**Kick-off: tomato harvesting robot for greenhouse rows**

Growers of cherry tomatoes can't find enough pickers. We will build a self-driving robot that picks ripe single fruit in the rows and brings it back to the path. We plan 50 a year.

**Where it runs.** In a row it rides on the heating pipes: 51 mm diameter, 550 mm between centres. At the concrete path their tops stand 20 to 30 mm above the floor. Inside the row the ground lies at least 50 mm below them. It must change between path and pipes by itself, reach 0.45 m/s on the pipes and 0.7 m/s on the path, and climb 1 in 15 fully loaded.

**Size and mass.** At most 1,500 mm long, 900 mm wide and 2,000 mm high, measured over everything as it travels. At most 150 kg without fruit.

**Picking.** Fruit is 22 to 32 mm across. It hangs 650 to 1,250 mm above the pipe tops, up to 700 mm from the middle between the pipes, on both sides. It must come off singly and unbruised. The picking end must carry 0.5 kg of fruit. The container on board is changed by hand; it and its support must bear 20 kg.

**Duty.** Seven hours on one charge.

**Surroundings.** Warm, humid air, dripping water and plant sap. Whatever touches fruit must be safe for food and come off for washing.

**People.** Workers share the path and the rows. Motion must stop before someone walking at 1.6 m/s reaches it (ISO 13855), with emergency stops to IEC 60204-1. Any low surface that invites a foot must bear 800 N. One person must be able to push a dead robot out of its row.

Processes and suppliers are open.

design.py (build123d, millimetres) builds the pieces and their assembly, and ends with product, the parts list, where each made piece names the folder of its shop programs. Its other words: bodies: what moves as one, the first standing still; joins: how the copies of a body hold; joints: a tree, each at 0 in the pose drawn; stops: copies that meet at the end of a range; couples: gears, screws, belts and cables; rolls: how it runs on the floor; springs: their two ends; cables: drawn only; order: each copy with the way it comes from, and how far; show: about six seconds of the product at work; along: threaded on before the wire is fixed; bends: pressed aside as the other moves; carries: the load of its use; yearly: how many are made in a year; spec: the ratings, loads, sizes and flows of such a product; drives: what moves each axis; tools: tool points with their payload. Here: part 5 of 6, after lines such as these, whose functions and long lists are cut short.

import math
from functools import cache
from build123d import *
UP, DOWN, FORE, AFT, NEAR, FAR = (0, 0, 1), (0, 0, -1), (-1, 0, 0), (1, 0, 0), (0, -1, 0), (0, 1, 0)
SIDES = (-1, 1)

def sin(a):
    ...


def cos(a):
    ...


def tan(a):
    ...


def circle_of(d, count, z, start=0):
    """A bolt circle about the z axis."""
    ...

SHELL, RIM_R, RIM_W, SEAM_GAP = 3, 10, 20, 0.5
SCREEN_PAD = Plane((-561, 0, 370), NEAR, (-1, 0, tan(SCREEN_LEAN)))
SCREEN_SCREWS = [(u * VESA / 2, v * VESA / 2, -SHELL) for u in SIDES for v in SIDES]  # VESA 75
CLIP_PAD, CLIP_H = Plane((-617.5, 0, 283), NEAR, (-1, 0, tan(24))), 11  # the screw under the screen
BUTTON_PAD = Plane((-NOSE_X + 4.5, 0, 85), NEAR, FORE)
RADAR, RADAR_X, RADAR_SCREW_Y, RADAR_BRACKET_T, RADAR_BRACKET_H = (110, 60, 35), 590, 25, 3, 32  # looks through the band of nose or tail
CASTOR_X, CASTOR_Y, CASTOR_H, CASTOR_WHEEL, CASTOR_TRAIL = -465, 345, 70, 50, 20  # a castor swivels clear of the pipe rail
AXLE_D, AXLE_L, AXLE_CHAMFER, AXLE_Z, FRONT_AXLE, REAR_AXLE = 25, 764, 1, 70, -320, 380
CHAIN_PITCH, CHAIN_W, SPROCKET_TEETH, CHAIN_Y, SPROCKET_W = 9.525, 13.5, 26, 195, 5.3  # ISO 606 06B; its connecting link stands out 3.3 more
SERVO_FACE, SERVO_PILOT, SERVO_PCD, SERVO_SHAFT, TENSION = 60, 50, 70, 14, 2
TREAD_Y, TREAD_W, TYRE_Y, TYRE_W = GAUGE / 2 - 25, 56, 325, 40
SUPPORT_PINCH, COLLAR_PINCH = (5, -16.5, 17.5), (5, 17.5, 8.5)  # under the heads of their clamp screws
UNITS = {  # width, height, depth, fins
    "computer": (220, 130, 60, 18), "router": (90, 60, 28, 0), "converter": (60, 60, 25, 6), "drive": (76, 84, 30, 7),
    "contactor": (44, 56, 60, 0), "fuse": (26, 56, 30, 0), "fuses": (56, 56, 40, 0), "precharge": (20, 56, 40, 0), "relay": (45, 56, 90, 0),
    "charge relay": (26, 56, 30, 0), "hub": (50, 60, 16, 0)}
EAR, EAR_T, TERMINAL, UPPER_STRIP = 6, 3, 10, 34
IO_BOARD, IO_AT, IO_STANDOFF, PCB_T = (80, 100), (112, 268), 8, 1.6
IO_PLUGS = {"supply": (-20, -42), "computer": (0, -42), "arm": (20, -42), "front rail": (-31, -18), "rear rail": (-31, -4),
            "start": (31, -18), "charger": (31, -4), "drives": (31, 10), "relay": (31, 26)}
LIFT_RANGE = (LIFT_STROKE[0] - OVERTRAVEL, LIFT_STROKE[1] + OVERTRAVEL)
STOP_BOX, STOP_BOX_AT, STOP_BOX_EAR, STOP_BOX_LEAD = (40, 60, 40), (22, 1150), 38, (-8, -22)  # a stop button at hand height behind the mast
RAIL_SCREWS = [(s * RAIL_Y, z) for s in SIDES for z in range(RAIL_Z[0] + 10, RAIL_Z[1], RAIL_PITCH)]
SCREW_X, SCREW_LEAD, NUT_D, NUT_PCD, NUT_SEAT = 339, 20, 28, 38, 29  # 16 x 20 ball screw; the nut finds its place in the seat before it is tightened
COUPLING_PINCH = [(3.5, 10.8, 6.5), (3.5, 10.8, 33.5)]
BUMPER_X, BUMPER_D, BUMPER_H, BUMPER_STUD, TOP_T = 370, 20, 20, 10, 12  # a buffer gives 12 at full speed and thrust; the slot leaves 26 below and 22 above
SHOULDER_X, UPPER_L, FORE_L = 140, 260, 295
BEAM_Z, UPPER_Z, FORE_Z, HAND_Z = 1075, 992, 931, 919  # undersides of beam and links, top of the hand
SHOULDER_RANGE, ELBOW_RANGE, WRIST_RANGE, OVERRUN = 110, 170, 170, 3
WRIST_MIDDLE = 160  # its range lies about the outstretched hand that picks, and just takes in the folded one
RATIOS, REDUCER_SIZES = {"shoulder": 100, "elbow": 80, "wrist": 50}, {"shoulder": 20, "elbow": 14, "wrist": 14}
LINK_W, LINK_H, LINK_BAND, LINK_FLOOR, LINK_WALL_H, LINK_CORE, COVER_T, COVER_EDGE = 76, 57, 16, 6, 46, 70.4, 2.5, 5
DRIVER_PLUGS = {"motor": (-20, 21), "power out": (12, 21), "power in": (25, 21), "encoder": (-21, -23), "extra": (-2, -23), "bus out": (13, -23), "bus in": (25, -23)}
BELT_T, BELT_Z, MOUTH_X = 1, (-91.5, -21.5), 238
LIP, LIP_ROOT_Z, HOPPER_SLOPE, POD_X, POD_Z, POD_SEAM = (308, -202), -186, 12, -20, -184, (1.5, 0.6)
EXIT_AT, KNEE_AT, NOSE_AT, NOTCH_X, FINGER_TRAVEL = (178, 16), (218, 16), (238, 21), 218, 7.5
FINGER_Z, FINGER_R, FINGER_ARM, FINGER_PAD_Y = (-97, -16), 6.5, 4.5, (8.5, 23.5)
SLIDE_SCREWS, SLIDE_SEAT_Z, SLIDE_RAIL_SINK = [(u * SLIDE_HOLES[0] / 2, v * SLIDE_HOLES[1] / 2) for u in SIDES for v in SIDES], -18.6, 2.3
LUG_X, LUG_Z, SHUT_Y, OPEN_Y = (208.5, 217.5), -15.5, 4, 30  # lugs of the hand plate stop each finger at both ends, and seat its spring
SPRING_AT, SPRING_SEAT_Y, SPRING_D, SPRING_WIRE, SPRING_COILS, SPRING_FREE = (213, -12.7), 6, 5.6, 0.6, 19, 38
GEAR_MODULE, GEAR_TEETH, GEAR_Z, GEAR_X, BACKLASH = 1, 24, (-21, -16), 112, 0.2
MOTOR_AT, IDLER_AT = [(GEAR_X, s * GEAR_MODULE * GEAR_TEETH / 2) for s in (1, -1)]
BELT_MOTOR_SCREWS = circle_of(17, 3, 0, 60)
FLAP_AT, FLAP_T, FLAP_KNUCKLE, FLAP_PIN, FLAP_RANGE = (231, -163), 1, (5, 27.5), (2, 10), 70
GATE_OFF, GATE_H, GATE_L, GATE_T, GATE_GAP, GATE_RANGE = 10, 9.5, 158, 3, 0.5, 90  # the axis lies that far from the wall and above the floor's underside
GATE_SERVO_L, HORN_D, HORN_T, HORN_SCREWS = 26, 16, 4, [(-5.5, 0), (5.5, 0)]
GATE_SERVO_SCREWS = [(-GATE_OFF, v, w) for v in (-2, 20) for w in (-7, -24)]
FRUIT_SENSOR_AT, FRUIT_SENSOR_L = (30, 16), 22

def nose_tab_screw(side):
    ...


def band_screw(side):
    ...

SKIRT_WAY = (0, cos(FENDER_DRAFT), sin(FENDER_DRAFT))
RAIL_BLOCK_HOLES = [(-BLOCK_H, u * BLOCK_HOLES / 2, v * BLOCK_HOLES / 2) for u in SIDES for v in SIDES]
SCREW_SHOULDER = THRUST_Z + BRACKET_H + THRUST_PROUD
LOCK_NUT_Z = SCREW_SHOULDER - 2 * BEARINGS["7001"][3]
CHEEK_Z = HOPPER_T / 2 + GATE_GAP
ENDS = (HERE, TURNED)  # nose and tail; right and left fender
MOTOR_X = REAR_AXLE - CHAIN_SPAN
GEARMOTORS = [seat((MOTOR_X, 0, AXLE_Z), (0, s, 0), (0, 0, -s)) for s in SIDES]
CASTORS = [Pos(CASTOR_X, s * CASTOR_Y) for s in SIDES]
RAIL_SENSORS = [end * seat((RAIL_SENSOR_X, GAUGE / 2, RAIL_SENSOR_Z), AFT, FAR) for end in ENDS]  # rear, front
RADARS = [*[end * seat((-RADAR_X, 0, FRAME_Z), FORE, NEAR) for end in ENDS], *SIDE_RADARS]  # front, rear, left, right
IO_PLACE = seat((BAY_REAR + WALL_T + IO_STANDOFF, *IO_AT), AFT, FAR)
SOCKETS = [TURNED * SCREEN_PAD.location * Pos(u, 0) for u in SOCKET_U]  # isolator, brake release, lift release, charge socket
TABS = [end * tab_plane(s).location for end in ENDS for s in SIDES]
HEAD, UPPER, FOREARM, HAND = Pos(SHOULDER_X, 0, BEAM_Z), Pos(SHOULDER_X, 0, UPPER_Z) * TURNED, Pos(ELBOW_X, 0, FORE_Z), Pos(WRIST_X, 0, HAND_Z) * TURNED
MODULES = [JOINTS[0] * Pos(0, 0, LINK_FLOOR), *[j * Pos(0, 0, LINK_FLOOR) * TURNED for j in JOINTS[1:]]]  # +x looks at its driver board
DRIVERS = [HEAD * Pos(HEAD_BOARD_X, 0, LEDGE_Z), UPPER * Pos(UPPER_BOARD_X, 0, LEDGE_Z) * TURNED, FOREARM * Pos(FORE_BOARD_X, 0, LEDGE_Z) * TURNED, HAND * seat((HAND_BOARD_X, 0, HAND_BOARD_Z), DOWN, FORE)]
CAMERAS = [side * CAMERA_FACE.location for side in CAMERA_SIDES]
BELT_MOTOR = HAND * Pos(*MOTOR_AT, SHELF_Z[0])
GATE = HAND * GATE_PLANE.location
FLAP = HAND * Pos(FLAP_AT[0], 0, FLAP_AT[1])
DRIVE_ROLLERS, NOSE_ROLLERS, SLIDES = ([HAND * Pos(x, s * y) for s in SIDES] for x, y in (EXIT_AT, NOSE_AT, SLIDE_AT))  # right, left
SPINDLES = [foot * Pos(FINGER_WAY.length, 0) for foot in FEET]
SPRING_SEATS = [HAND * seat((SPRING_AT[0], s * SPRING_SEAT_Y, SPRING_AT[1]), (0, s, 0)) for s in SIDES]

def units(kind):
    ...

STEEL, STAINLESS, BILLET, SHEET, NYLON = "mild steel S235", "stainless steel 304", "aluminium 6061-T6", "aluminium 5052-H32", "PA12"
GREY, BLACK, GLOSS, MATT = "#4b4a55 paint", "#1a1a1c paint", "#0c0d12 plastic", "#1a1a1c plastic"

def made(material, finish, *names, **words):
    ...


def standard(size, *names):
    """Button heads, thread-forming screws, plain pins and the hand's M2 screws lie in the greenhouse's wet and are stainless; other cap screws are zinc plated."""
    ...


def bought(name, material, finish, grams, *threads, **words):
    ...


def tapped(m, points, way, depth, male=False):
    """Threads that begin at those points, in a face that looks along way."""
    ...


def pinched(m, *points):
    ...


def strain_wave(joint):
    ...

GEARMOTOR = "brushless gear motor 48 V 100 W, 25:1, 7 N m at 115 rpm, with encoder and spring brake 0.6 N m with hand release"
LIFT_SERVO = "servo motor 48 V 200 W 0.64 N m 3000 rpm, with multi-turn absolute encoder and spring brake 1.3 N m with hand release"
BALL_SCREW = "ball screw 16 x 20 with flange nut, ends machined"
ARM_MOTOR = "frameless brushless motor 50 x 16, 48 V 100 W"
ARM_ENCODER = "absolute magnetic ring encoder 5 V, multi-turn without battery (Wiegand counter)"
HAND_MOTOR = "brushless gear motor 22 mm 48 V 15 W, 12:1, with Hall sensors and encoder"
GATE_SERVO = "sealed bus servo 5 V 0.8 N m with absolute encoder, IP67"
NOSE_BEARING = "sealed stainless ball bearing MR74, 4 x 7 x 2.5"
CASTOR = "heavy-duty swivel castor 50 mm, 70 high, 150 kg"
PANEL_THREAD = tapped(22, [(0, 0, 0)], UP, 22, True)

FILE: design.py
OPTIC_THREADS = tapped(3, [(0, v * 20, 0) for v in SIDES], DOWN, 6)

PIECES = {
    **made(STEEL, BLACK, "Long tube", "Cross tube", "Outrigger", "Front axle plate", "Rear axle plate", "Castor post", "Castor plate", "Mast post", "Mast gusset",
           "Battery tray", "Battery strap", "Front wall", "Rear wall", "Left stay", "Right stay", "Fender rib", "End rib", "Radar bracket", "Side bracket"),
    **made(STAINLESS, "stainless steel", "Axle", "Mast spacer", "Seam tab", "Button plate", "Bearing retainer", "Finger spring"),
    **made("stainless steel 430", "stainless steel", "Rotor shaft"),
    **made("stainless steel 303", "stainless steel", "Rotor spacer", "Guard tube", "Shoulder guard tube", "Drive roller", "Nose roller", "Nose spindle", "Roller pulley", "Motor gear"),
    **made(BILLET, "aluminium", "Drive hub", "Idler hub", "Motor bracket", "Thrust block", "Top plate", "Carriage plate", "Head beam", "Motor housing"),
    **made(BILLET, BLACK, "Upper beam", "Forearm beam", "Tool flange", "Hand plate"),
    **made("aluminium 6063-T6", "aluminium", "Mast core", "Carrier guide"),
    **made(SHEET, GREY, "Left panel", "Right panel", "Left mast cover", "Right mast cover"),
    **made(SHEET, BLACK, "Bay floor", "Hatch", "Fender backing", "Head floor", "Camera bracket", "Link cap"),
    **made("ASA", GREY, "Nose", "Tail"),
    **made("ASA", GLOSS, "Fender"),
    # what the fruit touches is sealed smooth by its paint, an epoxy that is approved for food
    **made(NYLON, GREY, "Mast cap", "Head shell", "Upper cover", "Forearm cover", "Hopper", "Gate", "Flap"),
    **made(NYLON, BLACK, "Camera bezel", "Hand housing", "Gear case", "Left finger", "Right finger", "Finger foot", "Chain guard", "Chain guard mate"),
    **made("acetal (POM)", "white plastic", "Idler gear", "Guard bush"),
    **made("foam", "black rubber", "Bay gasket"),  # closed-cell EPDM
    **made("FR4", "green plastic", "Driver board", "IO board"),  # varnished against humid air, but for their plugs
    **made(NYLON, BLACK, "Basket guide"),
    # running gear
    "Axle support": bought("flanged clamping shaft support SHF25", BILLET, "aluminium", 90, pinched(4, SUPPORT_PINCH)),
    "Axle collar": bought("clamping shaft collar 25 with bearing shoulder", STAINLESS, "stainless steel", 110, pinched(4, COLLAR_PINCH)),
    "Rail tyre": bought("press-on polyurethane tyre 90 x 70 x 56", "TPU", MATT, 170),
    "Floor tyre": bought("press-on polyurethane tyre 140 x 66 x 40", "TPU", MATT, 570),
    "Wheel sprocket": bought("plate sprocket 06B, 26 teeth, bored and drilled", "steel C45", "blackened steel", 110),
    "Motor sprocket": bought("hub sprocket 06B, 26 teeth, bore 14 with keyway", "steel C45", "blackened steel", 300, tapped(5, [(18, 0, CHAIN_Y - 14)], AFT, 11)),
    "Chain": bought("roller chain 06B, 54 links", "steel C45", "steel", 210),
    "Gearmotor": bought(GEARMOTOR, BILLET, BLACK, 2100, tapped(5, circle_of(SERVO_PCD, 4, 0, 45), UP, 12)),
    "Gearmotor shaft": bought(GEARMOTOR, "steel C45", "steel", 90),
    "Castor top": bought(CASTOR, STEEL, "zinc steel", 150),
    "Castor fork": bought(CASTOR, STEEL, "zinc steel", 140),
    "Castor wheel": bought(CASTOR, "PA6", "grey plastic", 40),
    # electrics
    "Battery": bought("LiFePO4 battery 48 V 40 Ah with protection board, thermistor and two handles", "ABS", MATT, 18000),
    "Battery pad": bought("self-adhesive foam strip 36 x 6, 200 long", "foam", "black rubber", 6),
    "Computer": bought("fanless vision computer 24 V 60 W", BILLET, BLACK, 2200),
    "Router": bought("wireless router 12 V 5 W", "ABS", MATT, 150),
    "Converter 12 V": bought("DC/DC converter 48 V to 12 V 60 W", BILLET, "aluminium", 180),
    "Converter 24 V": bought("DC/DC converter 48 V to 24 V 120 W", BILLET, "aluminium", 220),
    "Servo drive": bought("CANopen servo drive 48 V 15 A peak with brake output, dynamic brake chosen by a link, 24 V quick-stop and limit inputs", BILLET, BLACK, 300),
    "Fuse holder": bought("fuse holder with 20 A 80 V slow fuse", "PA6", MATT, 90),
    "Fuse block": bought("covered fuse block 80 V, five ways: 3 x 10 A, 6.3 A and 4 A", "PA6", MATT, 120),
    "Contactor": bought("DC contactor 48 V 60 A with mirror contact, coil 24 V", "PA6", MATT, 350),
    "Precharge relay": bought("precharge relay 48 V with 22 ohm 25 W resistor, coil 24 V", "PA6", MATT, 70),
    "Charge relay": bought("sealed DC relay 60 V 20 A with signal contact, coil 12 V", "PA6", MATT, 60),
    "Safety relay": bought("configurable two-channel safety relay 24 V, with delayed outputs and contactor monitoring", "PA6", "yellow plastic", 290),
    "Safety radar": bought("safety radar 24 V 3 W for people, 120 degrees, to 4 m, PL d, two OSSD outputs", "PC", MATT, 280, tapped(4, [(s * RADAR_SCREW_Y, 0, 0) for s in SIDES], DOWN, 8)),
    "Stop box": bought("surface box for one 22 mm button, IP66", "PC", "#f2c21a plastic", 45, tapped(22, [(0, 0, STOP_BOX[2])], UP, 22)),
    "Brake release": bought("locking pull knob 22 mm with two Bowden cables and two positively opened break contacts", "PA6", MATT, 200, PANEL_THREAD),
    "Lift release": bought("spring-return pull knob 22 mm with one Bowden cable", "PA6", MATT, 110, PANEL_THREAD),
    "Basket switch": bought("RFID safety switch 22 mm, 24 V, 20 mm range, PL d, two OSSD outputs", "PBT-GF30", "yellow plastic", 40, PANEL_THREAD),
    "USB hub": bought("powered USB 3 hub, two ports of 5 V 1.5 A, supply 48 V", BILLET, BLACK, 90),
    "Touch screen": bought("touch screen 10.1 inch 12 V 8 W, VESA 75", "glass", GLOSS, 900, tapped(4, [(u, v, 0) for u, v, _ in SCREEN_SCREWS], DOWN, 8)),
    "Lead clip": bought("screw-on clip for a 4 mm lead, with M4 insert", "PA6", MATT, 2, tapped(4, [(0, 0, -SHELL)], UP, CLIP_H - 4)),
    "Push button": bought("push button 22 mm, 24 V", "PA6", "#1f9d55 plastic", 25, PANEL_THREAD),
    "Emergency stop button": bought("emergency stop button 22 mm, two break contacts", "PA6", "#d8261c plastic", 40, PANEL_THREAD),
    "Legend ring": bought("yellow backing ring for a 22 mm stop button", "ABS", "#f2c21a plastic", 1),
    "Isolator": bought("battery isolator switch 22 mm, 60 V 32 A", "PA6", "#d8261c plastic", 90, PANEL_THREAD),
    "Charge socket": bought("charge socket 22 mm, 60 V 20 A, with pilot contacts and cap", "PA6", MATT, 45, PANEL_THREAD),
    "Panel nut": bought("panel nut M22x1", "PA6", MATT, 2, tapped(22, [(0, 0, 4)], UP, 4)),
    "Rail sensor": bought("inductive proximity sensor 24 V, 20 mm range", "PBT-GF30", "#e8821c plastic", 90),
    "Limit sensor": bought("flush inductive limit sensor 24 V, factor 1: 2 mm range on all metals", "PBT-GF30", "#e8821c plastic", 15),
    "Camera": bought("stereo depth camera USB 3, 5 V 3 W", BILLET, GLOSS, 75, OPTIC_THREADS),
    "Lamp": bought("LED bar 48 V 3 W", BILLET, "white plastic", 35, OPTIC_THREADS),
    "Basket": bought("harvest tray 600 x 290 x 80 with two recessed hand holds and an RFID tag in each end", "PP", MATT, 950),
    "Drain spout": bought("push-in drain spout for a 10 hole", "rubber EPDM", "black rubber", 1),
    "Louvre": bought("self-adhesive louvre 44 x 104", "ABS", MATT, 7),
    "Deck seal": bought("self-adhesive lip seal strip 17 x 2", "rubber EPDM", "black rubber", 6),
    # lift
    "Rail": bought("profile rail size 15, 980 long", "steel C45", "steel", 1230),
    "Rail block": bought("profile rail block size 15", "steel C45", "steel", 150, tapped(4, RAIL_BLOCK_HOLES, FORE, 6.5)),
    "Lift servo": bought(LIFT_SERVO, BILLET, BLACK, 1300),
    "Lift servo shaft": bought(LIFT_SERVO, "steel C45", "steel", 100),
    "Coupling": bought("clamping jaw coupling 30 x 40, bores 14 and 10", BILLET, "aluminium", 55, pinched(3, *COUPLING_PINCH)),
    "Ball screw": bought(BALL_SCREW, "steel C45", "steel", 1600, tapped(12, [(0, 0, LOCK_NUT_Z - 18)], DOWN, 18, True)),
    "Ball nut": bought(BALL_SCREW, "steel C45", "steel", 220),
    "Lock nut": bought("bearing lock nut M12x1 with locking insert", "steel C45", "blackened steel", 15, tapped(12, [(0, 0, 0)], UP, 16)),
    "Thrust bearing inner": bought("angular contact ball bearing 7001, 12 x 28 x 8", "bearing steel 100Cr6", "steel", 8),
    "Thrust bearing outer": bought("angular contact ball bearing 7001, 12 x 28 x 8", "bearing steel 100Cr6", "steel", 15),
    "Buffer": bought("rubber buffer 20 x 20 with M6 stud", "rubber NR", "black rubber", 12, tapped(6, [(0, 0, 0)], UP, BUMPER_STUD, True)),
    "Slot strip": bought("self-adhesive strip brush 33 wide, nylon bristles", "PA6", MATT, 35, flexible=True),
    "Fixed carrier end": bought("fixed end bracket of an energy chain 16.5 x 19, radius 38", "PA6-GF30", MATT, 6),
    "Moving carrier end": bought("moving end bracket of an energy chain 16.5 x 19, radius 38", "PA6-GF30", MATT, 6),
    # arm and hand
    **strain_wave("Shoulder"), **strain_wave("Elbow"), **strain_wave("Wrist"),
    "Motor stator": bought(ARM_MOTOR, "electrical steel M270-35A", "copper", 95),
    "Motor rotor": bought(ARM_MOTOR, "steel C45", "steel", 14),
    "Encoder ring": bought(ARM_ENCODER, "stainless steel 430", "blackened steel", 4),
    "Encoder head": bought(ARM_ENCODER, "FR4", "green plastic", 6),
    "Shorting relay": bought("sealed power relay with 12 V coil and two changeover contacts 8 A, for boards", "PBT-GF30", MATT, 13),
    "Rotor wave washer": bought("bearing preload wave washer 19.5 x 23.7 x 0.25, free height 1.5, 60 N at 0.5", "spring steel", "steel", 0.3, flexible=True),
    "Lip seal": bought("lip seal 49 x 56 x 4", "rubber NBR", "black rubber", 3),
    "Belt motor": bought(HAND_MOTOR, STAINLESS, "stainless steel", 125, tapped(2, BELT_MOTOR_SCREWS, UP, 5.5)),
    "Belt motor shaft": bought(HAND_MOTOR, STAINLESS, "stainless steel", 3),
    "Picking belt": bought("endless food-grade silicone belt 70 x 1, 150 long, with a knitted back", "silicone", "#17b3a3 rubber", 13),
    "Nose bearing inner": bought(NOSE_BEARING, "stainless steel 420", "stainless steel", 0.1),
    "Nose bearing outer": bought(NOSE_BEARING, "stainless steel 420", "stainless steel", 0.2),
    "Round belt": bought("food-grade polyurethane round belt 3, welded to 175 long", "TPU", "#2f6fd0 rubber", 1.6),
    "Slide rail": bought("stainless miniature profile rail size 7, 70 long", "stainless steel 420", "stainless steel", 15),
    "Flap pin": bought("stainless slotted spring pin ISO 8752, 2 x 10", STAINLESS, "stainless steel", 0.2),
    "Gate pin": bought("stainless slotted spring pin ISO 8752, 3 x 12", STAINLESS, "stainless steel", 0.4),
    "Slide block": bought("sealed stainless miniature rail block size 7, with food-grade grease", "stainless steel 420", "stainless steel", 10, tapped(2, [(u, v, FINGER_Z[1]) for u, v in SLIDE_SCREWS], DOWN, 3)),
    "Gate servo": bought(GATE_SERVO, "PA6", MATT, 23, tapped(2, GATE_SERVO_SCREWS, FORE, 5.5)),
    "Gate horn": bought(GATE_SERVO, "PA6", MATT, 2, tapped(2, [(u, v, CHEEK_Z) for u, v in HORN_SCREWS], UP, HORN_T - 0.1)),
    "Fruit sensor": bought("time-of-flight distance sensor M12, 5 V, for the servo's bus, IP67", "PBT-GF30", MATT, 6, tapped(12, [(0, 0, 0)], UP, FRUIT_SENSOR_L, True)),
    "Pod socket": bought("M12 panel socket with its plug, IP67", STAINLESS, "stainless steel", 22, tapped(12, [(0, 0, 0)], UP, 9, True)),
    **{name: bought("panel nut M12x1", STAINLESS, "stainless steel", 2, tapped(12, [(0, 0, 3)], UP, 3)) for name in ("Pod socket nut", "Fruit sensor nut")},
    "Lead grommet": bought("push-in grommet 3 x 5", "rubber EPDM", "black rubber", 0.2),
    "Loop grommet": bought("split push-in grommet 7 x 14", "rubber EPDM", "black rubber", 0.7),
    "Mast grommet": bought("split push-in grommet 13 x 16", "rubber EPDM", "black rubber", 1),
    "Cable tie": bought("cable tie 2.5 x 100", "PA6", MATT, 0.3, flexible=True),
    "Stop pin": bought("hardened dowel pin ISO 8734 4 x 14", "hardened shaft steel", "steel", 1.4),
    # standard parts; all bearings are sealed, those of the hand stainless, and machine screws go in with thread locker
    **standard("BEARING 6005", "Wheel bearing inner", "Wheel bearing outer"),
    **standard("BEARING 6000", "Top bearing inner", "Top bearing outer"),
    **standard("BEARING 6802", "Rotor bearing inner", "Rotor bearing outer"),
    **standard("BEARING 684", "Roller bearing inner", "Roller bearing outer"),
    **standard("ISO4762 M2x5", "Finger screw"),
    **standard("ISO4762 M2x6", "Gate servo screw", "Horn screw"),
    **standard("ISO4762 M2x8", "Belt motor screw"),
    **standard("ISO4762 M2x10", "Slide rail screw"),
    **standard("ISO4762 M2.5x8", "Encoder screw"),
    **standard("ISO4762 M2.5x12", "Wave generator screw"),
    **standard("ISO4762 M3x10", "Coupling screw"),
    **standard("ISO4762 M3x12", "Output screw"),
    **standard("ISO4762 M3x20", "Module screw"),
    **standard("ISO4762 M3x30", "Shoulder module screw"),
    **standard("ISO4762 M4x10", "Retainer screw"),
    **standard("ISO4762 M4x12", "Limit screw", "Block screw"),
    **standard("ISO4762 M4x14", "Rail screw", "Support clamp screw", "Collar screw"),
    **standard("ISO4762 M4x20", "Top screw", "Mast cap screw"),
    **standard("ISO4762 M4x25", "Sensor screw"),
    **standard("ISO4762 M5x12", "Foot screw"),
    **standard("ISO4762 M5x16", "Sprocket screw", "Servo screw", "Beam screw", "Flange screw"),
    **standard("ISO4762 M5x20", "Bracket screw", "Nut screw"),
    **standard("ISO4762 M6x10", "Castor screw"),
    **standard("ISO4762 M6x16", "Support screw"),
    **standard("ISO4762 M8x55", "Mast bolt"),
    **standard("ISO7380 M3x6", "IO board screw", "Camera screw", "Driver screw", "Hopper screw", "Finger foot screw"),
    **standard("ISO7380 M3x8", "Link cover screw", "Link cap screw", "Hand screw"),
    **standard("ISO7380 M3x20", "Gear case screw"),
    **standard("ISO7380 M4x6", "Camera foot screw", "Charge relay screw"),
    **standard("ISO7380 M4x8", "Unit screw", "Panel screw", "Tab screw", "Shell screw", "Screen screw", "Lead clip screw", "Mast cover screw", "Moving end screw", "USB hub screw"),
    **standard("ISO7380 M4x10", "Head floor screw", "Chain guard screw", "Radar screw", "Fixed end screw", "Stop box screw", "Fender screw"),
    **standard("ISO7380 M4x12", "Hatch screw", "Side bracket screw"),
    **standard("ISO7380 M5x12", "Tray screw", "Sill screw", "Stay screw"),
    **standard("TAPPING 2.9x9.5", "Bezel screw", "Hand board screw"),
    **standard("TAPPING 2.9x13", "Head shell screw", "Basket guide screw"),
    **standard("ISO4026 M2x12", "Jack screw"),
    **standard("ISO4026 M5x10", "Sprocket set screw"),
    **standard("ISO7089 M8", "Mast washer"),
    **standard("ISO7040 M8", "Mast nut"),
    **standard("ISO4017 M5x16", "Gearmotor screw"),
    **standard("ISO7089 M5", "Gearmotor washer"),
    **standard("CLINCH M4", "Unit nut", "Wall nut", "Floor nut", "Hatch nut"),
    **standard("INSERT M3x4", "Hopper insert", "Finger insert"),
    **standard("ISO2338 3x8", "Finger dowel"),
    **standard("ISO2338 4x24", "Idler pin"),
    **standard("ISO2338 5x12", "Hand dowel"),
    **standard("STANDOFF M3x10", "Standoff"),
}


# ================================================================ what moves as one, and what holds it
def lot(name, size=1, k=0):
    """The names of the k-th lot of that many copies."""
    return [f"{name}-{size * k + n + 1}" for n in range(size)]


def one(name, k=0):
    return f"{name}-{k + 1}"


def each(k, *names):
    return [one(name, k) for name in names]


HANDS, ARM_JOINTS = ("left", "right"), ("Shoulder", "Elbow", "Wrist")
LINKS = ("carriage", "upper link", "forearm", "hand")
FINGER_NAMES, BELT_DRIVES = ("right", "left"), ("right drive roller", "belts")  # seen from the wrist
HUBS = lot("Drive hub", 2) + lot("Idler hub", 2)
FRONT_NUTS, REAR_NUTS, UNDER_NUTS = lot("Unit nut", 10), lot("Unit nut", 16)[10:], lot("Unit nut", 28)[16:]
BEAMS = each(0, "Head beam", "Upper beam", "Forearm beam", "Tool flange")
GUARD_TUBES, MODULE_SCREW_LOTS = ["Shoulder guard tube-1", *lot("Guard tube", 2)], [lot("Shoulder module screw", 6), lot("Module screw", 6), lot("Module screw", 6, 1)]
FINGERS = [one(f"{side.title()} finger") for side in FINGER_NAMES]


def module_fixed(k):
    return [one(f"{ARM_JOINTS[k]} reducer"), *each(k, "Motor stator", "Motor housing", "Encoder head", "Lead grommet", "Lip seal", "Stop pin", "Driver board", "Shorting relay"), one("Rotor bearing outer", 2 * k + 1),
            *MODULE_SCREW_LOTS[k], *lot("Encoder screw", 3, k), *lot("Driver screw", 4, k)]


def module_output(k):
    return [one(f"{ARM_JOINTS[k]} output"), GUARD_TUBES[k], *each(k, "Guard bush", "Rotor wave washer"), one("Rotor bearing outer", 2 * k), *lot("Output screw", 6, k)]


def module_rotor(k):
    return [*each(k, "Rotor shaft", "Motor rotor", "Encoder ring"), one(f"{ARM_JOINTS[k]} wave generator"), *lot("Wave generator screw", 3, k), *lot("Rotor bearing inner", 2, k), *lot("Rotor spacer", 2, k)]


def link_body(name, k):
    return [*each(0, f"{name} beam", f"{name} cover"), one("Link cap", k), *lot("Link cap screw", 3, k), *lot("Link cover screw", 4, k), *module_output(k), *module_fixed(k + 1)]


BODIES = {
    "frame": lot("Long tube", 2),
    **{f"{hand} wheel": [*each(k, "Drive hub", "Rail tyre", "Floor tyre", "Wheel sprocket"), *lot("Sprocket screw", 4, k), *lot("Wheel bearing outer", 2, k)] for k, hand in enumerate(HANDS)},
    **{f"{hand} motor": each(k, "Gearmotor shaft", "Motor sprocket", "Sprocket set screw") for k, hand in enumerate(HANDS)},
    **{f"{hand} idler": [one("Idler hub", k), one("Rail tyre", k + 2), *lot("Wheel bearing outer", 2, k + 2)] for k, hand in enumerate(HANDS)},
    **{f"{hand} swivel": [one("Castor fork", k)] for k, hand in enumerate(HANDS)},
    **{f"{hand} castor": [one("Castor wheel", k)] for k, hand in enumerate(HANDS)},
    "lift screw": [*each(0, "Ball screw", "Coupling", "Lift servo shaft", "Lock nut", "Top bearing inner"), *lot("Thrust bearing inner", 2), *lot("Coupling screw", 2)],
    "carriage": [*each(0, "Head beam", "Carriage plate", "Ball nut", "Cable tie", "Head floor", "Head shell", "Moving carrier end", "USB hub"), *lot("Rail block", 4), *lot("Block screw", 16), *lot("Beam screw", 4), *lot("Nut screw", 4),
                 *lot("Head floor screw", 4), *lot("Camera bracket", 2), *lot("Camera foot screw", 4), *lot("Camera", 2), *lot("Lamp", 4), *lot("Camera screw", 12), *lot("Head shell screw", 6),
                 *lot("Camera bezel", 2), *lot("Bezel screw", 4), *lot("Moving end screw", 2), *lot("USB hub screw", 2), *module_fixed(0)],
    "upper link": link_body("Upper", 0),
    "forearm": link_body("Forearm", 1),
    "hand": [*each(0, "Tool flange", "Hand plate", "Hand dowel", "Hand housing", "Gear case", "Slide rail", "Idler pin", "Belt motor", "Hopper", "Gate servo", "Gate pin", "Loop grommet", "Pod socket", "Pod socket nut"),
             "Fruit sensor-1", "Fruit sensor nut-1",
             *module_output(2), one("Driver board", 3), *lot("Flange screw", 4), *lot("Hand screw", 4), *lot("Gear case screw", 4), *lot("Hand board screw", 4), *lot("Slide rail screw", 3), *lot("Round belt", 2),
             *lot("Belt motor screw", 3), *lot("Hopper insert", 4), *lot("Hopper screw", 4), *lot("Flap pin", 2), *lot("Gate servo screw", 4)],
    **{f"{joint.lower()} rotor": module_rotor(k) for k, joint in enumerate(ARM_JOINTS)},
    **{f"{side} finger": [FINGERS[k], *each(k, "Slide block", "Finger spring", "Picking belt", "Finger foot", "Finger insert", "Finger foot screw", "Nose spindle"), *lot("Finger screw", 4, k),
                          *[copy for name in ("Roller bearing outer", "Nose bearing inner", "Jack screw", "Finger dowel") for copy in lot(name, 2, k)]] for k, side in enumerate(FINGER_NAMES)},
    **{f"{side} drive roller": [*each(k, "Drive roller", "Roller pulley"), *lot("Roller bearing inner", 2, k)] for k, side in enumerate(FINGER_NAMES)},
    **{f"{side} nose roller": [one("Nose roller", k), *lot("Nose bearing outer", 2, k)] for k, side in enumerate(FINGER_NAMES)},
    "idler gear": ["Idler gear-1"],
    "belt motor": each(0, "Belt motor shaft", "Motor gear"),
    "gate": [*each(0, "Gate horn", "Gate"), *lot("Horn screw", 2)],
    "flap": ["Flap-1"],
}


def joined(how, firsts, seconds):
    return [[a, b, how] for a in firsts for b in seconds]


def paired(how, firsts, seconds):
    return [[a, b, how] for a, b in zip(firsts, seconds)]


JOINS = [  # pressed inner rings are drawn and cut line to line with their seats, where the fit is k5
    *joined("weld", [*lot("Cross tube", 3), "Outrigger-1"], lot("Long tube", 2)),
    *paired("weld", lot("Front axle plate", 2), lot("Long tube", 2)),
    *paired("weld", lot("Rear axle plate", 2), lot("Long tube", 2)),
    *joined("weld", lot("Castor post", 2), ["Outrigger-1"]),
    *paired("weld", lot("Castor plate", 2), lot("Castor post", 2)),
    *joined("weld", ["Mast post-1"], ["Cross tube-3"]),
    *joined("weld", lot("Mast gusset", 2), ["Mast post-1", "Cross tube-2", "Cross tube-3"]),
    *[j for k in (0, 1) for j in joined("weld", lot("Fender rib", 2, k) + lot("End rib", 2, k), [one("Long tube", 1 - k)])],
    *paired("glue", lot("Fender backing", 2), lot("Fender", 2)),  # bedded in elastic polyurethane adhesive
    *[j for k in (0, 1) for j in joined("clamp", lot("Axle support", 2, k) + lot("Axle collar", 4, k), [one("Axle", k)])],
    *[j for k, hub in enumerate(HUBS) for j in joined("press", [one("Rail tyre", k), *lot("Wheel bearing outer", 2, k)], [hub])],
    *paired("press", lot("Floor tyre", 2), HUBS),
    *joined("press", FRONT_NUTS + lot("Wall nut", 4), ["Front wall-1"]),
    *joined("press", REAR_NUTS + UNDER_NUTS + lot("Wall nut", 4, 1) + lot("Standoff", 4), ["Rear wall-1"]),
    *joined("press", lot("Floor nut", 6) + lot("Hatch nut", 8) + lot("Drain spout", 2), ["Bay floor-1"]),
    ["Bay gasket-1", "Bay floor-1", "glue"],
    *joined("glue", lot("Louvre", 2), ["Front wall-1"]),
    *joined("glue", lot("Deck seal", 2), ["Rear wall-1"]),
    ["Battery pad-1", "Battery strap-1", "glue"],
    ["Basket-1", "Hatch-1", "rests"],
    *joined("clamp", ["Coupling-1"], ["Ball screw-1", "Lift servo shaft-1"]),
    ["Top bearing inner-1", "Ball screw-1", "press"],
    *paired("glue", lot("Slot strip", 2) + lot("Carrier guide", 2), ["Left mast cover-1", "Right mast cover-1"] * 2),
    *joined("press", lot("Mast grommet", 2), ["Top plate-1"]),
    ["Cable tie-1", "Head beam-1", "tie"],
    *paired("glue", lot("Motor stator", 3), lot("Motor housing", 3)),
    *paired("glue", lot("Motor rotor", 3), lot("Rotor shaft", 3)),
    *paired("glue", lot("Encoder ring", 3), lot("Rotor shaft", 3)),
    *paired("press", GUARD_TUBES, BEAMS[1:]),
    *paired("press", lot("Guard bush", 3), GUARD_TUBES),
    *paired("press", lot("Lip seal", 3), BEAMS),
    *paired("press", lot("Stop pin", 3), BEAMS),
    *[j for k in range(3) for j in joined("press", lot("Rotor bearing inner", 2, k), [one("Rotor shaft", k)])],
    *paired("press", lot("Rotor bearing outer", 6)[1::2], lot("Motor housing", 3)),
    *joined("press", ["Hand dowel-1", "Idler pin-1"], ["Hand plate-1"]),
    *[j for k in (0, 1) for j in joined("press", lot("Roller bearing inner", 2, k), [one("Drive roller", k)])],
    *[j for k in (0, 1) for j in joined("press", lot("Nose bearing outer", 2, k), [one("Nose roller", k)])],
    *[j for k in (0, 1) for j in joined("press", [*lot("Finger dowel", 2, k), one("Finger insert", k)], [FINGERS[k]])],
    *paired("glue", lot("Roller bearing outer", 4)[1::2], FINGERS),  # the lower ones float in the feet
    *paired("glue", [*lot("Roller pulley", 2), "Motor gear-1"], [*lot("Drive roller", 2), "Belt motor shaft-1"]),  # retaining compound; the flats carry the torque
    *joined("press", [*lot("Hopper insert", 4), "Loop grommet-1"], ["Hand housing-1"]),
    *joined("press", [*lot("Flap pin", 2), "Gate pin-1"], ["Hopper-1"]),
    *paired("press", lot("Lead grommet", 3), lot("Motor housing", 3)),
    *paired("glue", lot("Shorting relay", 3), lot("Driver board", 3)),  # soldered
]


def at(place, x=0, y=0, z=0):
    return [round(c, 3) for c in (place * Pos(x, y, z)).position]


def hinge(name, on, point, axis, moves=None, **words):
    return {"name": name, "type": "hinge", "on": on, "moves": moves or name, "at": list(point), "axis": list(axis), **words}


# The controller refuses every move of shoulder, elbow or wrist that would bring hand or forearm against the mast
ARM_RANGES = ([-SHOULDER_RANGE, SHOULDER_RANGE], [-ELBOW_RANGE, ELBOW_RANGE], [WRIST_MIDDLE - WRIST_RANGE, WRIST_MIDDLE + WRIST_RANGE])

AXES = [
    *[hinge(f"{hand} {name}", "frame", (x, s * TREAD_Y, AXLE_Z), FAR) for hand, s in zip(HANDS, SIDES) for name, x in (("wheel", REAR_AXLE), ("motor", MOTOR_X), ("idler", FRONT_AXLE))],
    *[hinge(f"{hand} swivel", "frame", at(place, z=CASTOR_H), UP) for hand, place in zip(HANDS, CASTORS)],
    *[hinge(f"{hand} castor", f"{hand} swivel", at(place, -CASTOR_TRAIL, 0, CASTOR_WHEEL / 2), FAR) for hand, place in zip(HANDS, CASTORS)],
    {"name": "lift", "type": "slide", "on": "frame", "moves": "carriage", "at": [SCREW_X, 0, BEAM_Z], "axis": list(UP), "range": list(LIFT_RANGE)},
    hinge("lift screw", "frame", (SCREW_X, 0, SCREW_SHOULDER), UP),
    *[hinge(joint.lower(), LINKS[k], at(MODULES[k]), UP, LINKS[k + 1], range=ARM_RANGES[k]) for k, joint in enumerate(ARM_JOINTS)],
    *[hinge(f"{joint.lower()} rotor", LINKS[k], at(MODULES[k]), UP) for k, joint in enumerate(ARM_JOINTS)],
    *[{"name": f"{side} finger", "type": "slide", "on": "hand", "moves": f"{side} finger", "at": at(place, z=FINGER_Z[1]), "axis": [0, -s, 0], "range": [0, FINGER_TRAVEL]} for side, place, s in zip(FINGER_NAMES, SLIDES, SIDES)],
    *[hinge(name, f"{side} finger", at(place, z=BELT_Z[1]), UP, f"{side} drive roller") for name, side, place in zip(BELT_DRIVES, FINGER_NAMES, DRIVE_ROLLERS)],
    *[hinge(f"{side} nose roller", f"{side} finger", at(place, z=BELT_Z[1]), UP) for side, place in zip(FINGER_NAMES, NOSE_ROLLERS)],
    hinge("idler gear", "hand", at(HAND, *IDLER_AT, GEAR_Z[0]), UP),
    hinge("belt motor", "hand", at(BELT_MOTOR), UP),
    hinge("gate", "hand", at(GATE), (cos(HOPPER_SLOPE), 0, -sin(HOPPER_SLOPE)), range=[0, GATE_RANGE]),
    hinge("flap", "hand", at(FLAP), NEAR, range=[0, FLAP_RANGE], holds_by="load"),
]

COUPLES = [
    *[{"follows": f"{hand} motor", "drive": f"{hand} wheel", "between": each(k, "Motor sprocket", "Wheel sprocket"), "belt": one("Chain", k)} for k, hand in enumerate(HANDS)],
    {"follows": "lift screw", "drive": "lift", "ratio": -360 / SCREW_LEAD, "between": ["Ball screw-1", "Ball nut-1"], "unit": True},
    *[{"follows": f"{joint.lower()} rotor", "drive": joint.lower(), "ratio": RATIOS[joint.lower()] + 1, "between": each(0, f"{joint} wave generator", f"{joint} output"), "unit": True} for joint in ARM_JOINTS],
    {"follows": "belt motor", "drive": "belts", "between": ["Motor gear-1", "Roller pulley-2"], "belt": "Round belt-2"},
    {"follows": "idler gear", "drive": "belt motor", "ratio": -1, "between": ["Idler gear-1", "Motor gear-1"]},
    {"follows": "right drive roller", "drive": "idler gear", "between": ["Roller pulley-1", "Idler gear-1"], "belt": "Round belt-1"},
    *[{"follows": f"{side} nose roller", "drive": BELT_DRIVES[k], "between": each(k, "Nose roller", "Drive roller"), "belt": one("Picking belt", k)} for k, side in enumerate(FINGER_NAMES)],
]

STOPS = [
    *[{"joint": "lift", "at": end, "between": ["Carriage plate-1", one("Buffer", k)]} for k, end in enumerate(LIFT_RANGE)],
    *[{"joint": f"{side} finger", "at": end, "between": [FINGERS[k], "Hand plate-1"]} for k, side in enumerate(FINGER_NAMES) for end in (0, FINGER_TRAVEL)],
    {"joint": "flap", "at": 0, "between": ["Flap-1", "Hopper-1"]},
]

SPRINGS = [{"copy": one("Finger spring", k), "from": [f"{FINGER_NAMES[k]} finger", at(place)], "to": ["hand", at(place, z=OPEN_Y - SPRING_SEAT_Y)]} for k, place in enumerate(SPRING_SEATS)]
BENDS = [*[[brush, "Head beam-1"] for brush in lot("Slot strip", 2)], *[each(k, "Round belt", name) for k in (0, 1) for name in ("Roller pulley", "Drive roller")]]

DRIVES = [
    *[{"joint": f"{hand} wheel", "by": each(k, "Gearmotor", "Gearmotor shaft"), "rated": 7, "peak": 20, "speed": 690, "brake": True} for k, hand in enumerate(HANDS)],
    {"joint": "lift", "by": ["Lift servo-1", "Lift servo shaft-1"], "rated": 180, "peak": 530, "speed": 500, "brake": True},
    *[{"joint": joint.lower(), "by": each(k, "Motor stator", "Motor rotor"), "rated": rated, "peak": peak, "speed": speed, "brake": False}
      for k, (joint, (rated, peak, speed)) in enumerate(zip(ARM_JOINTS, ((12, 30, 180), (6, 15, 220), (2, 5, 300))))],
    {"joint": "belts", "by": ["Belt motor-1", "Belt motor shaft-1"], "rated": 0.12, "peak": 0.3, "speed": 2600, "brake": False},
    {"joint": "gate", "by": ["Gate servo-1", "Gate horn-1"], "rated": 0.2, "peak": 0.8, "speed": 300, "brake": False},
]


# ================================================================ order of assembly
def put(way, travel, *copies):
    """One step; the copies are names, or lists of names."""
    return {"put": [c for item in copies for c in ([item] if isinstance(item, str) else item)], "from": [round(c, 4) for c in way], "travel": travel}


def group(name, first, steps, way, travel):
    """Built aside on its first piece, then put in as one."""
    return [{"group": name, "steps": [{"put": [first]}, *steps]}, put(way, travel, f"@{name}")]


def bearing(name, k=0):
    return each(k, f"{name} bearing inner", f"{name} bearing outer")


def out_of(place, way=UP):
    """A direction of that place, in the robot's frame."""
    return Vector(at(place, *way)) - place.position


def side_nuts(name, size, first=0):
    """Clinch nuts that are pressed into a left and a right flange from within."""
    return [put((0, -s, 0), 10, lot(name, size, first + k)) for k, s in enumerate(SIDES)]


def wheel_steps(k):
    out, driven = Vector(0, SIDES[k % 2], 0), k < 2
    hub = [put(out, 110, one("Rail tyre", k)), put(-out, 20, bearing("Wheel", 2 * k)), put(out, 20, bearing("Wheel", 2 * k + 1))]
    if driven:
        hub += [put(out, 50, one("Floor tyre", k)), put(-out, 15, one("Wheel sprocket", k)), put(-out, 25, lot("Sprocket screw", 4, k))]
    collars = [[put(out, 220, one("Axle collar", n)), put(AFT, 70, one("Collar screw", n))] for n in (2 * k, 2 * k + 1)]
    return [*collars[0], *group(f"wheel {k + 1}", HUBS[k], hub, out, 200), *collars[1]]


def travel_steps(k):
    out = Vector(0, SIDES[k], 0)
    return [{"put": each(k, "Gearmotor", "Gearmotor shaft"), "path": [list(out * -3.5), [0, 0, -90]]}, put(out, 10, lot("Gearmotor washer", 4, k)), put(out, 25, lot("Gearmotor screw", 4, k)), put(out, 30, one("Motor sprocket", k)),
            put(out_of(GEARMOTORS[k], AFT), 20, one("Sprocket set screw", k)), put(-out, 30, each(k, "Axle support") + each(k + 2, "Axle support")),
            put(-out, 25, lot("Support screw", 2, k), lot("Support screw", 2, k + 2))]


def module_steps(k):
    joint = ARM_JOINTS[k]
    return [put(DOWN, 15, one("Stop pin", k)), put(UP, 60, each(0, f"{joint} reducer", f"{joint} output", f"{joint} wave generator")), put(DOWN, 15, one("Lip seal", k)),
            *group(f"{joint} rotor", one("Rotor shaft", k), [put(UP, 25, one("Motor rotor", k))], UP, 50), put(UP, 25, lot("Wave generator screw", 3, k)),
            put(DOWN, 30, one("Rotor spacer", 2 * k)), put(DOWN, 30, bearing("Rotor", 2 * k)),
            *group(f"{joint} motor", one("Motor housing", k), [put(DOWN, 25, bearing("Rotor", 2 * k + 1)), put(DOWN, 25, one("Motor stator", k)), put(UP, 10, one("Lead grommet", k))], UP, 45), put(UP, 45, MODULE_SCREW_LOTS[k]),
            put(UP, 10, one("Rotor spacer", 2 * k + 1)), put(UP, 10, one("Encoder ring", k)), put(UP, 15, one("Encoder head", k)), put(UP, 15, lot("Encoder screw", 3, k)), *group(f"{joint} board", one("Driver board", k), [put(UP, 20, one("Shorting relay", k))], UP, 50), put(UP, 45, lot("Driver screw", 4, k))]


def output_steps(k, name, steps):
    """Bolts what a joint carries to its reducer. The leads go up the guard tube, and are plugged in before the cover above is on."""
    return [*group(name, BEAMS[k + 1], [put(UP, 70, GUARD_TUBES[k]), put(UP, 60, one("Rotor wave washer", k)), *steps], DOWN, 80), put(DOWN, (90, 90, 20)[k], lot("Output screw", 6, k)), put(UP, 10, one("Guard bush", k))]


def cap_steps(k):
    return [put(DOWN, 10, one("Link cap", k)), put(DOWN, 15, lot("Link cap screw", 3, k))]


def cover_steps(k, cover, way, travel):
    place = (UPPER, FOREARM)[k]
    return [put(way, travel, cover), *[put(out_of(place, (0, s, 0)), 12, lot("Link cover screw", 2, 2 * k + n)) for n, s in enumerate(SIDES)]]


def camera_steps(k):
    out = out_of(CAMERAS[k])
    optics = [put(out, 15, one("Camera", k), lot("Lamp", 2, k)), put(-out, 10, lot("Camera screw", 6, k))]
    return [*group(f"camera {k + 1}", one("Camera bracket", k), optics, UP, 20), put(UP, 10, lot("Camera foot screw", 2, k))]


def finger_steps(k):
    side, ahead = FINGER_NAMES[k], out_of(SPINDLES[k], AFT)
    nose = [put(UP, 85, one("Nose spindle", k)), put(DOWN, 10, bearing("Nose", 2 * k)), put(UP, 10, bearing("Nose", 2 * k + 1))]
    steps = [put(DOWN, 10, lot("Finger dowel", 2, k), one("Finger insert", k)), put(UP, 20, bearing("Roller", 2 * k + 1)), put(DOWN, 90, one("Drive roller", k)), put(DOWN, 10, bearing("Roller", 2 * k)),
             *group(f"{side} nose roller", one("Nose roller", k), nose, DOWN, 90), put(ahead, 15, one("Jack screw", 2 * k + 1)),
             put(UP, 15, one("Roller pulley", k)), put(out_of(SPRING_SEATS[k]), 20, one("Finger spring", k))]
    return [*group(f"{side} finger", FINGERS[k], steps, DOWN, 20), put(DOWN, 90, lot("Finger screw", 4, k)), put(DOWN, 90, one("Picking belt", k)),
            put(DOWN, 10, one("Finger foot", k)), put(DOWN, 10, one("Finger foot screw", k)), put(ahead, 15, one("Jack screw", 2 * k))]


def radar_steps(k, fittings):
    out = out_of(RADARS[k])
    return group(f"radar {k + 1}", (lot("Radar bracket", 2) + lot("Side bracket", 2))[k], [*fittings, put(out, 25, one("Safety radar", k)), put(-out, 15, lot("Radar screw", 2, k))], UP if k < 2 else FORE, 40)


def end_steps(k, name, fittings):
    end, pad = ENDS[k], out_of(ENDS[k] * BUTTON_PAD.location)
    fittings = [*fittings, put(pad, 10, one("Button plate", k)), put(pad, 10, one("Legend ring", k)), put(pad, 45, each(k, "Push button", "Emergency stop button")), put(-pad, 40, lot("Panel nut", 2, k))]
    screws = [end * place(s) for place in (nose_tab_screw, band_screw) for s in SIDES]
    return [*group(name, one(name), fittings, out_of(end, FORE), 250), *[put(out_of(place), 12, one("Shell screw", 4 * k + n)) for n, place in enumerate(screws)]]


def fender_steps(k):
    return [put(out_of(RAIL_SENSORS[k]), 20, one("Rail sensor", k)), put(out_of(RAIL_SENSORS[k]), 30, lot("Sensor screw", 2, k)),
            *group(f"fender {k + 1}", one("Fender", k), [put(DOWN, 160, one("Fender backing", k))], out_of(ENDS[k], FAR), 260), put(out_of(ENDS[k], SKIRT_WAY), 12, lot("Fender screw", 4, k))]


SCREEN_WAY = SCREEN_PAD.z_dir
SOCKET_WAY = out_of(SOCKETS[0])
MAST_STEPS = [
    put(FORE, 60, lot("Rail", 2)), put(FORE, 60, lot("Rail screw", len(RAIL_SCREWS))), put(UP, 750, lot("Rail block", 4)), put(FORE, 60, lot("Limit sensor", 2)), put(FORE, 60, lot("Limit screw", 2)),
    *group("carriage", "Head beam-1", [put(AFT, 20, "Carriage plate-1"), put(AFT, 25, lot("Beam screw", 4)), *module_steps(0)], FORE, 60), put(FORE, 25, lot("Block screw", 16)),
    {"group": "ball screw", "steps": [{"put": ["Ball screw-1", "Ball nut-1"]}, put(UP, 20, bearing("Top"))]},  # pressed on by its inner ring, with the screw's lower end on the anvil
    put(DOWN, 700, "@ball screw"), put(DOWN, 30, lot("Nut screw", 4)),  # tightened last, with the carriage at the thrust block, so that the nut lies on the screw's axis
    *group("thrust block", "Thrust block-1", [put(UP, 25, bearing("Thrust", 0)), put(UP, 25, bearing("Thrust", 1)), put(UP, 10, "Bearing retainer-1"), put(UP, 15, lot("Retainer screw", 4)),
                                             put(UP, 15, "Buffer-1")], DOWN, 90),
    put(FORE, 30, lot("Bracket screw", 4, 1)), put(DOWN, 50, "Lock nut-1"),
    *group("lift servo", "Coupling-1", [put(DOWN, 20, "Lift servo-1", "Lift servo shaft-1"), put(FORE, 25, "Coupling screw-1"), put(UP, 70, "Motor bracket-1"), put(DOWN, 25, lot("Servo screw", 4))], DOWN, 30),
    put(FORE, 30, lot("Bracket screw", 4)), put(FORE, 25, "Coupling screw-2"),
    *group("top plate", "Top plate-1", [put(DOWN, 15, "Buffer-2", "Fixed carrier end-1"), put(DOWN, 15, lot("Fixed end screw", 2)), put(UP, 10, lot("Mast grommet", 2))], UP, 40),
    put(UP, 25, lot("Top screw", 4)),  # tightened with the carriage at the top
    put(NEAR, 20, "Moving carrier end-1"), put(NEAR, 30, lot("Moving end screw", 2)),
]
HAND_STEPS = [  # the plate lies on its back, so that all drops into place
    put(UP, 15, "Hand dowel-1"), put(DOWN, 30, "Idler pin-1"), put(DOWN, 25, "Idler gear-1"),
    *group("slide", "Slide rail-1", [put(out_of(HAND, (0, s, 0)), 40, one("Slide block", k)) for k, s in enumerate(SIDES)], DOWN, 15), put(DOWN, 15, lot("Slide rail screw", 3)), *finger_steps(0), *finger_steps(1),
    *group("gear case", "Gear case-1", [put(DOWN, 25, "Belt motor-1", "Belt motor shaft-1"), put(UP, 25, lot("Belt motor screw", 3)), put(UP, 20, "Motor gear-1")], DOWN, 30), put(DOWN, 35, lot("Gear case screw", 4)),
    {"put": lot("Round belt", 2), "in_place": "threaded"},  # and welded
    put(DOWN, 15, "Driver board-4"), put(DOWN, 15, lot("Hand board screw", 4)),
]
HOUSING_STEPS = [put(AFT, 10, "Loop grommet-1"), *[put(out_of(HAND, (0, s, 0)), 10, lot("Hopper insert", 2, k)) for k, s in enumerate(SIDES)]]
HOPPER_STEPS = [put(UP, 15, "Pod socket-1"), put(DOWN, 12, "Pod socket nut-1"), put(out_of(GATE), 30, "Fruit sensor-1"), put(out_of(GATE, DOWN), 25, "Fruit sensor nut-1"),
                *group("gate", "Gate-1", [put(out_of(GATE, DOWN), 10, "Gate servo-1", "Gate horn-1"), put(out_of(GATE), 10, lot("Horn screw", 2))], out_of(GATE, NEAR), 45),
                put(out_of(GATE, FORE), 10, lot("Gate servo screw", 4)), put(out_of(GATE), 95, "Gate pin-1"),
                {"put": ["Flap-1"], "path": [[10, 0, 0], [0, 0, 120]]}, *[put(out_of(FLAP, (0, s, 0)), 15, one("Flap pin", k)) for k, s in enumerate(SIDES)]]

ORDER = [
    # the frame is welded, then coated
    {"put": ["Long tube-1"]}, put(FAR, 20, lot("Cross tube", 3)), put(FAR, 20, "Long tube-2"),
    *[put(out_of(end, FAR), 20, lot("Fender rib", 2, k)) for k, end in enumerate(ENDS)], put(FORE, 20, "End rib-1", "End rib-4"), put(AFT, 20, "End rib-2", "End rib-3"),
    put(DOWN, 20, "Outrigger-1", lot("Front axle plate", 2), lot("Rear axle plate", 2)),
    put(DOWN, 20, lot("Castor post", 2)), put(DOWN, 20, lot("Castor plate", 2)), put(UP, 20, "Mast post-1"), put(UP, 20, lot("Mast gusset", 2)),
    # running gear
    *travel_steps(0), *travel_steps(1), put(NEAR, AXLE_L, lot("Axle", 2)), put(AFT, 150, lot("Support clamp screw", 4)),
    *[step for k in range(4) for step in wheel_steps(k)],
    {"put": lot("Chain", 2), "in_place": "wound"},  # laid on open and closed with its connecting link
    *[{"put": [one(half, k)], "path": [[0, 6 * s, 0], [0, 0, -60 * s * way]]} for k, s in enumerate(SIDES) for half, way in (("Chain guard", 1), ("Chain guard mate", -1))],
    *[put((0, s, 0), 220, lot("Chain guard screw", 4, k)) for k, s in enumerate(SIDES)],
    *[put(DOWN, 20, each(k, "Castor top", "Castor fork", "Castor wheel")) for k in (0, 1)], put(DOWN, 15, lot("Castor screw", 8)),
    # mast, bay walls, electrics and battery
    *group("mast", "Mast core-1", MAST_STEPS, UP, 260), put(AFT, 60, lot("Mast bolt", 4)), put(FORE, 120, lot("Mast spacer", 4)), put(FORE, 120, lot("Mast washer", 4)), put(FORE, 120, lot("Mast nut", 4)),
    *group("rear wall", "Rear wall-1", [put(FORE, 15, lot("Standoff", 4), REAR_NUTS), put(AFT, 10, UNDER_NUTS), *side_nuts("Wall nut", 2, 2), put(DOWN, 10, lot("Deck seal", 2))], FORE, 160), put(UP, 15, lot("Foot screw", 2, 2)),
    *group("front wall", "Front wall-1", [put(AFT, 10, FRONT_NUTS), *side_nuts("Wall nut", 2)], UP, 20), put(UP, 15, lot("Foot screw", 2, 1)),
    put(FORE, 30, each(0, "Computer", "Router", "Converter 12 V", "Converter 24 V", "Fuse holder", "Fuse block", "Precharge relay", "Safety relay"), lot("Contactor", 2)), put(AFT, 30, lot("Servo drive", 3), "IO board-1"),
    put(FORE, 110, lot("Unit screw", 10), lot("Unit screw", 28)[16:]), put(AFT, 50, lot("Unit screw", 16)[10:], lot("IO board screw", 4)),
    put(DOWN, 30, "Battery tray-1"), put(DOWN, 15, lot("Tray screw", 4)), put(UP, 200, "Battery-1"),
    *group("battery strap", "Battery strap-1", [put(DOWN, 60, "Battery pad-1")], UP, 60), put(UP, 15, lot("Foot screw", 2)),
    # head, arm and hand
    put(DOWN, 20, "Head floor-1"), put(DOWN, 15, lot("Head floor screw", 4)), *camera_steps(0), *camera_steps(1), put(UP, 10, "USB hub-1"), put(UP, 30, lot("USB hub screw", 2)),
    *output_steps(0, "upper link", module_steps(1)), *cap_steps(0),
    *output_steps(1, "forearm", [*module_steps(2), *output_steps(2, "tool flange", []), *cover_steps(1, "Forearm cover-1", UP, 130)]),
    *cover_steps(0, "Upper cover-1", FORE, UPPER_L + LINK_W), *cap_steps(1),
    *group("hand", "Hand plate-1", HAND_STEPS, DOWN, 20), put(DOWN, 30, lot("Flange screw", 4)),
    *group("hand housing", "Hand housing-1", HOUSING_STEPS, DOWN, 100), *[put(out_of(HAND, (0, s, 0)), 12, lot("Hand screw", 2, k)) for k, s in enumerate(SIDES)],
    *group("hopper", "Hopper-1", HOPPER_STEPS, DOWN, 25), *[put(out_of(HAND, (0, s, 0)), 15, lot("Hopper screw", 2, k)) for k, s in enumerate(SIDES)],
    {"put": ["Cable tie-1"], "in_place": "tied"}, put(UP, 110, "Head shell-1"), put(DOWN, 20, lot("Head shell screw", 6)),
    *[put(out_of(place), 12, copies) for k, place in enumerate(CAMERAS) for copies in (one("Camera bezel", k), lot("Bezel screw", 2, k))],
    # covers
    *[step for k, s in enumerate(SIDES) for step in group(f"{HANDS[k]} mast cover", one(f"{HANDS[k].title()} mast cover"), [put(AFT, 10, one("Slot strip", k)), put((0, -s, 0), 10, one("Carrier guide", k))], (0, s, 0), 70)],
    put(AFT, 12, lot("Mast cover screw", 8)), put(UP, 20, "Mast cap-1"), put(UP, 45, lot("Mast cap screw", 2)),
    put(AFT, 10, "Stop box-1"), put(AFT, 50, lot("Stop box screw", 2)), put(AFT, 10, "Legend ring-3"), put(AFT, 45, "Emergency stop button-3"),
    put(FAR, 15, "Left stay-1", "Right stay-2"), put(NEAR, 15, "Right stay-1", "Left stay-2"),
    *radar_steps(0, []), *radar_steps(1, [put(FORE, 10, "Charge relay-1"), put(FORE, 45, lot("Charge relay screw", 2))]),
    put(FAR, 15, lot("Stay screw", 2), lot("Stay screw", 2, 3)), put(NEAR, 15, lot("Stay screw", 2, 1), lot("Stay screw", 2, 2)),
    put(NEAR, 240, "Left panel-1"), put(NEAR, 12, lot("Panel screw", 4), lot("Sill screw", 4, 1)),
    {"group": "bay floor", "steps": [{"put": ["Bay floor-1"]}, *side_nuts("Floor nut", 3), put(DOWN, 10, lot("Hatch nut", 8)), put(UP, 25, lot("Drain spout", 2)), put(UP, 10, "Bay gasket-1")]},
    {"put": ["@bay floor"], "path": [[0, RIM_W, 0], [0, 0, 240]]}, put(NEAR, 12, lot("Panel screw", 7)[4:]), put(AFT, 45, "Basket switch-1"), put(FORE, 40, "Panel nut-9"),
    put(FAR, 240, "Right panel-1"), put(FAR, 12, lot("Panel screw", 7, 1), lot("Sill screw", 4)),
    *[step for k, place in enumerate(TABS) for step in (put(out_of(place), 10, one("Seam tab", k)), put(out_of(place, DOWN), 12, one("Tab screw", k)))],
    *end_steps(0, "Nose", [put(SCREEN_WAY, 20, "Touch screen-1"), put(-SCREEN_WAY, 12, lot("Screen screw", 4)), put(-CLIP_PAD.z_dir, 10, "Lead clip-1"), put(CLIP_PAD.z_dir, 12, "Lead clip screw-1")]),
    *end_steps(1, "Tail", [put(SOCKET_WAY, 45, "Isolator-1", "Brake release-1", "Lift release-1", "Charge socket-1"), put(-SOCKET_WAY, 40, lot("Panel nut", 4, 1))]),
    *radar_steps(2, []), *radar_steps(3, []), put(AFT, 15, lot("Side bracket screw", 4)),
    *fender_steps(0), *fender_steps(1), *[{"put": [one("Louvre", k)], "path": [[15, 0, 0], [0, -RIM_W * s, 0], [0, 0, 130]]} for k, s in enumerate(SIDES)],
    *group("hatch", "Hatch-1", [put(UP, 10, lot("Basket guide", 4)), put(DOWN, 15, lot("Basket guide screw", 4))], UP, 190), put(UP, 15, lot("Hatch screw", 8)), put(UP, 190, "Basket-1"),
]

# Rails
#   48 V, 20 A fuse, 2.5 mm2   battery > fuse > isolator > two contactors in series > fuse block. All drives at their rating take 17 A
#                              the precharge relay bridges the second contactor through 22 ohm, for 0.5 s before it closes; the safety relay switches all three coils
#   48 V, 3 x 10 A, 1.5 mm2    fuse block > each servo drive (15 A peak for a second)
#   48 V, 6.3 A, 0.75 mm2      fuse block > the arm's four driver boards in a chain (10 A peak for a second), and the USB hub
#   48 V, 4 A, 0.75 mm2        first contactor's inlet > fuse block > both converters
#   charge, 10 A, 2.5 mm2      socket > charge relay > main fuse. The charger's 12 V pilot closes the relay, so the socket is dead without it
#   24 V, 5 A                  converter > computer, IO board, and from there safety relay, radars, sensors and buttons; safety relay's supply > servo drive 2 > limit sensors
#   12 V, 5 A                  converter > touch screen, router
#   12, 5 and 3.3 V            made on each driver board for its gate drivers, relay, encoder, controller and the gate's servo
# Loads
#   wheel motors and lift servo, with their brakes and encoders   servo drives 1, 3 and 2, one hybrid cable each; CAN from the IO board
#   shoulder, elbow, wrist and belt motors                        driver boards 1 to 4: a motor lead and an encoder lead each; CAN from the IO board
#   lamps: switched output of driver board 1; gate servo and fruit sensor: 5 V and data from driver board 4
#   cameras: 0.2 m of USB 3 to the hub in the head, which powers them; from there an active optical lead to the computer
#   rail sensors, start button and the charge relay's contact     inputs of the IO board; the robot doesn't travel with the charger in
#   limit sensors                                                 limit inputs of servo drive 2, which brakes by itself; they trip only beyond the working stroke
# Stop, category 1 of IEC 60204-1
#   three stop buttons, four radars, the basket switch, the wheel brake release's contacts and the reset button > safety relay
#   it calls the quick stop of all drives at once, through the IO board: arm and lift stand in 0.3 s
#   0.8 s later it drops both contactors, whose mirror contacts it checks before each start: the brakes fall, the computer stays on
#   the four radars' fields close to a ring of 2.5 m: by ISO 13855, 1.6 m/s for 0.4 s, 1.2 m for a low field, and the arm's 0.5 beyond the fender
#   they answer to the movement of a person, not to the crop. The controller holds the robot to 0.7 m/s on the path, from where it stops in 0.25 m
#   nothing starts with the basket out or the wheel brakes locked off
#   without power a relay on the driver board of shoulder, elbow and wrist shorts the motor's windings
#   without power the lift release lifts the lift's brake: the dynamic brake lets the carriage sink at 50 mm/s, and 120 N raise it
#   only servo drive 2 has the link of its dynamic brake in, so the wheels roll freely when their brakes are released
# Through the joints run loose, fine-stranded PTFE cores that are made to twist, 0.75 mm2 for the supply
POWER, SIGNAL, BEND = "black rubber", "grey rubber", 3.4  # bends in diameters


def cable(d, finish, *legs):
    """A cable along straight runs with round corners; a leg is a body and its corners, and a fourth number is a corner's radius."""
    corners = [(body, Vector(*tuple(p)[:3]), (*p, BEND * d)[3]) for body, points in legs for p in points]
    ways = [(b[1] - a[1]).normalized() for a, b in zip(corners, corners[1:])]
    through = [(*corners[0][:2], ways[0])]
    for (body, p, radius), before, after in zip(corners[1:], ways, ways[1:]):
        short = radius * tan(before.get_angle(after) / 2)
        through += [(body, p - before * short, before), (body, p + after * short, after)] if short > 0.01 else [(body, p, after)]
    through.append((*corners[-1][:2], ways[-1]))
    return {"d": d, "finish": finish, "through": [[body, [round(c, 2) for c in p], [round(c, 3) for c in way]] for body, p, way in through]}


def fixed(d, finish, start, middle, end, body="frame"):
    """From one terminal to another on the same body."""
    return cable(d, finish, (body, [*start, *middle, *end[::-1]]))


def lead(place, u, v, w, out):
    """A terminal, and the corner that far in front of it."""
    return [at(place, u, v, w), at(place, u, v, w + out)]


def terminal(kind, u, out, k=0, v=0):
    _, height, depth, _ = UNITS[kind]
    return lead(units(kind)[k], u, 11 - height / 2 + v, depth + TERMINAL, out)


def io_plug(name, out):
    return lead(IO_PLACE, *IO_PLUGS[name], PCB_T, out)


def driver_plug(k, name, out, u=0):
    return lead(DRIVERS[k], DRIVER_PLUGS[name][0] + u, DRIVER_PLUGS[name][1], PCB_T, out)


def behind(place, u, out, ring=0):
    return lead(place, u, 0, ring - 36, -out)


def along(z, *corners):
    """A level run at that height."""
    return [(x, y, z) for x, y in corners]


def local(place, *points):
    return [at(place, *p) for p in points]
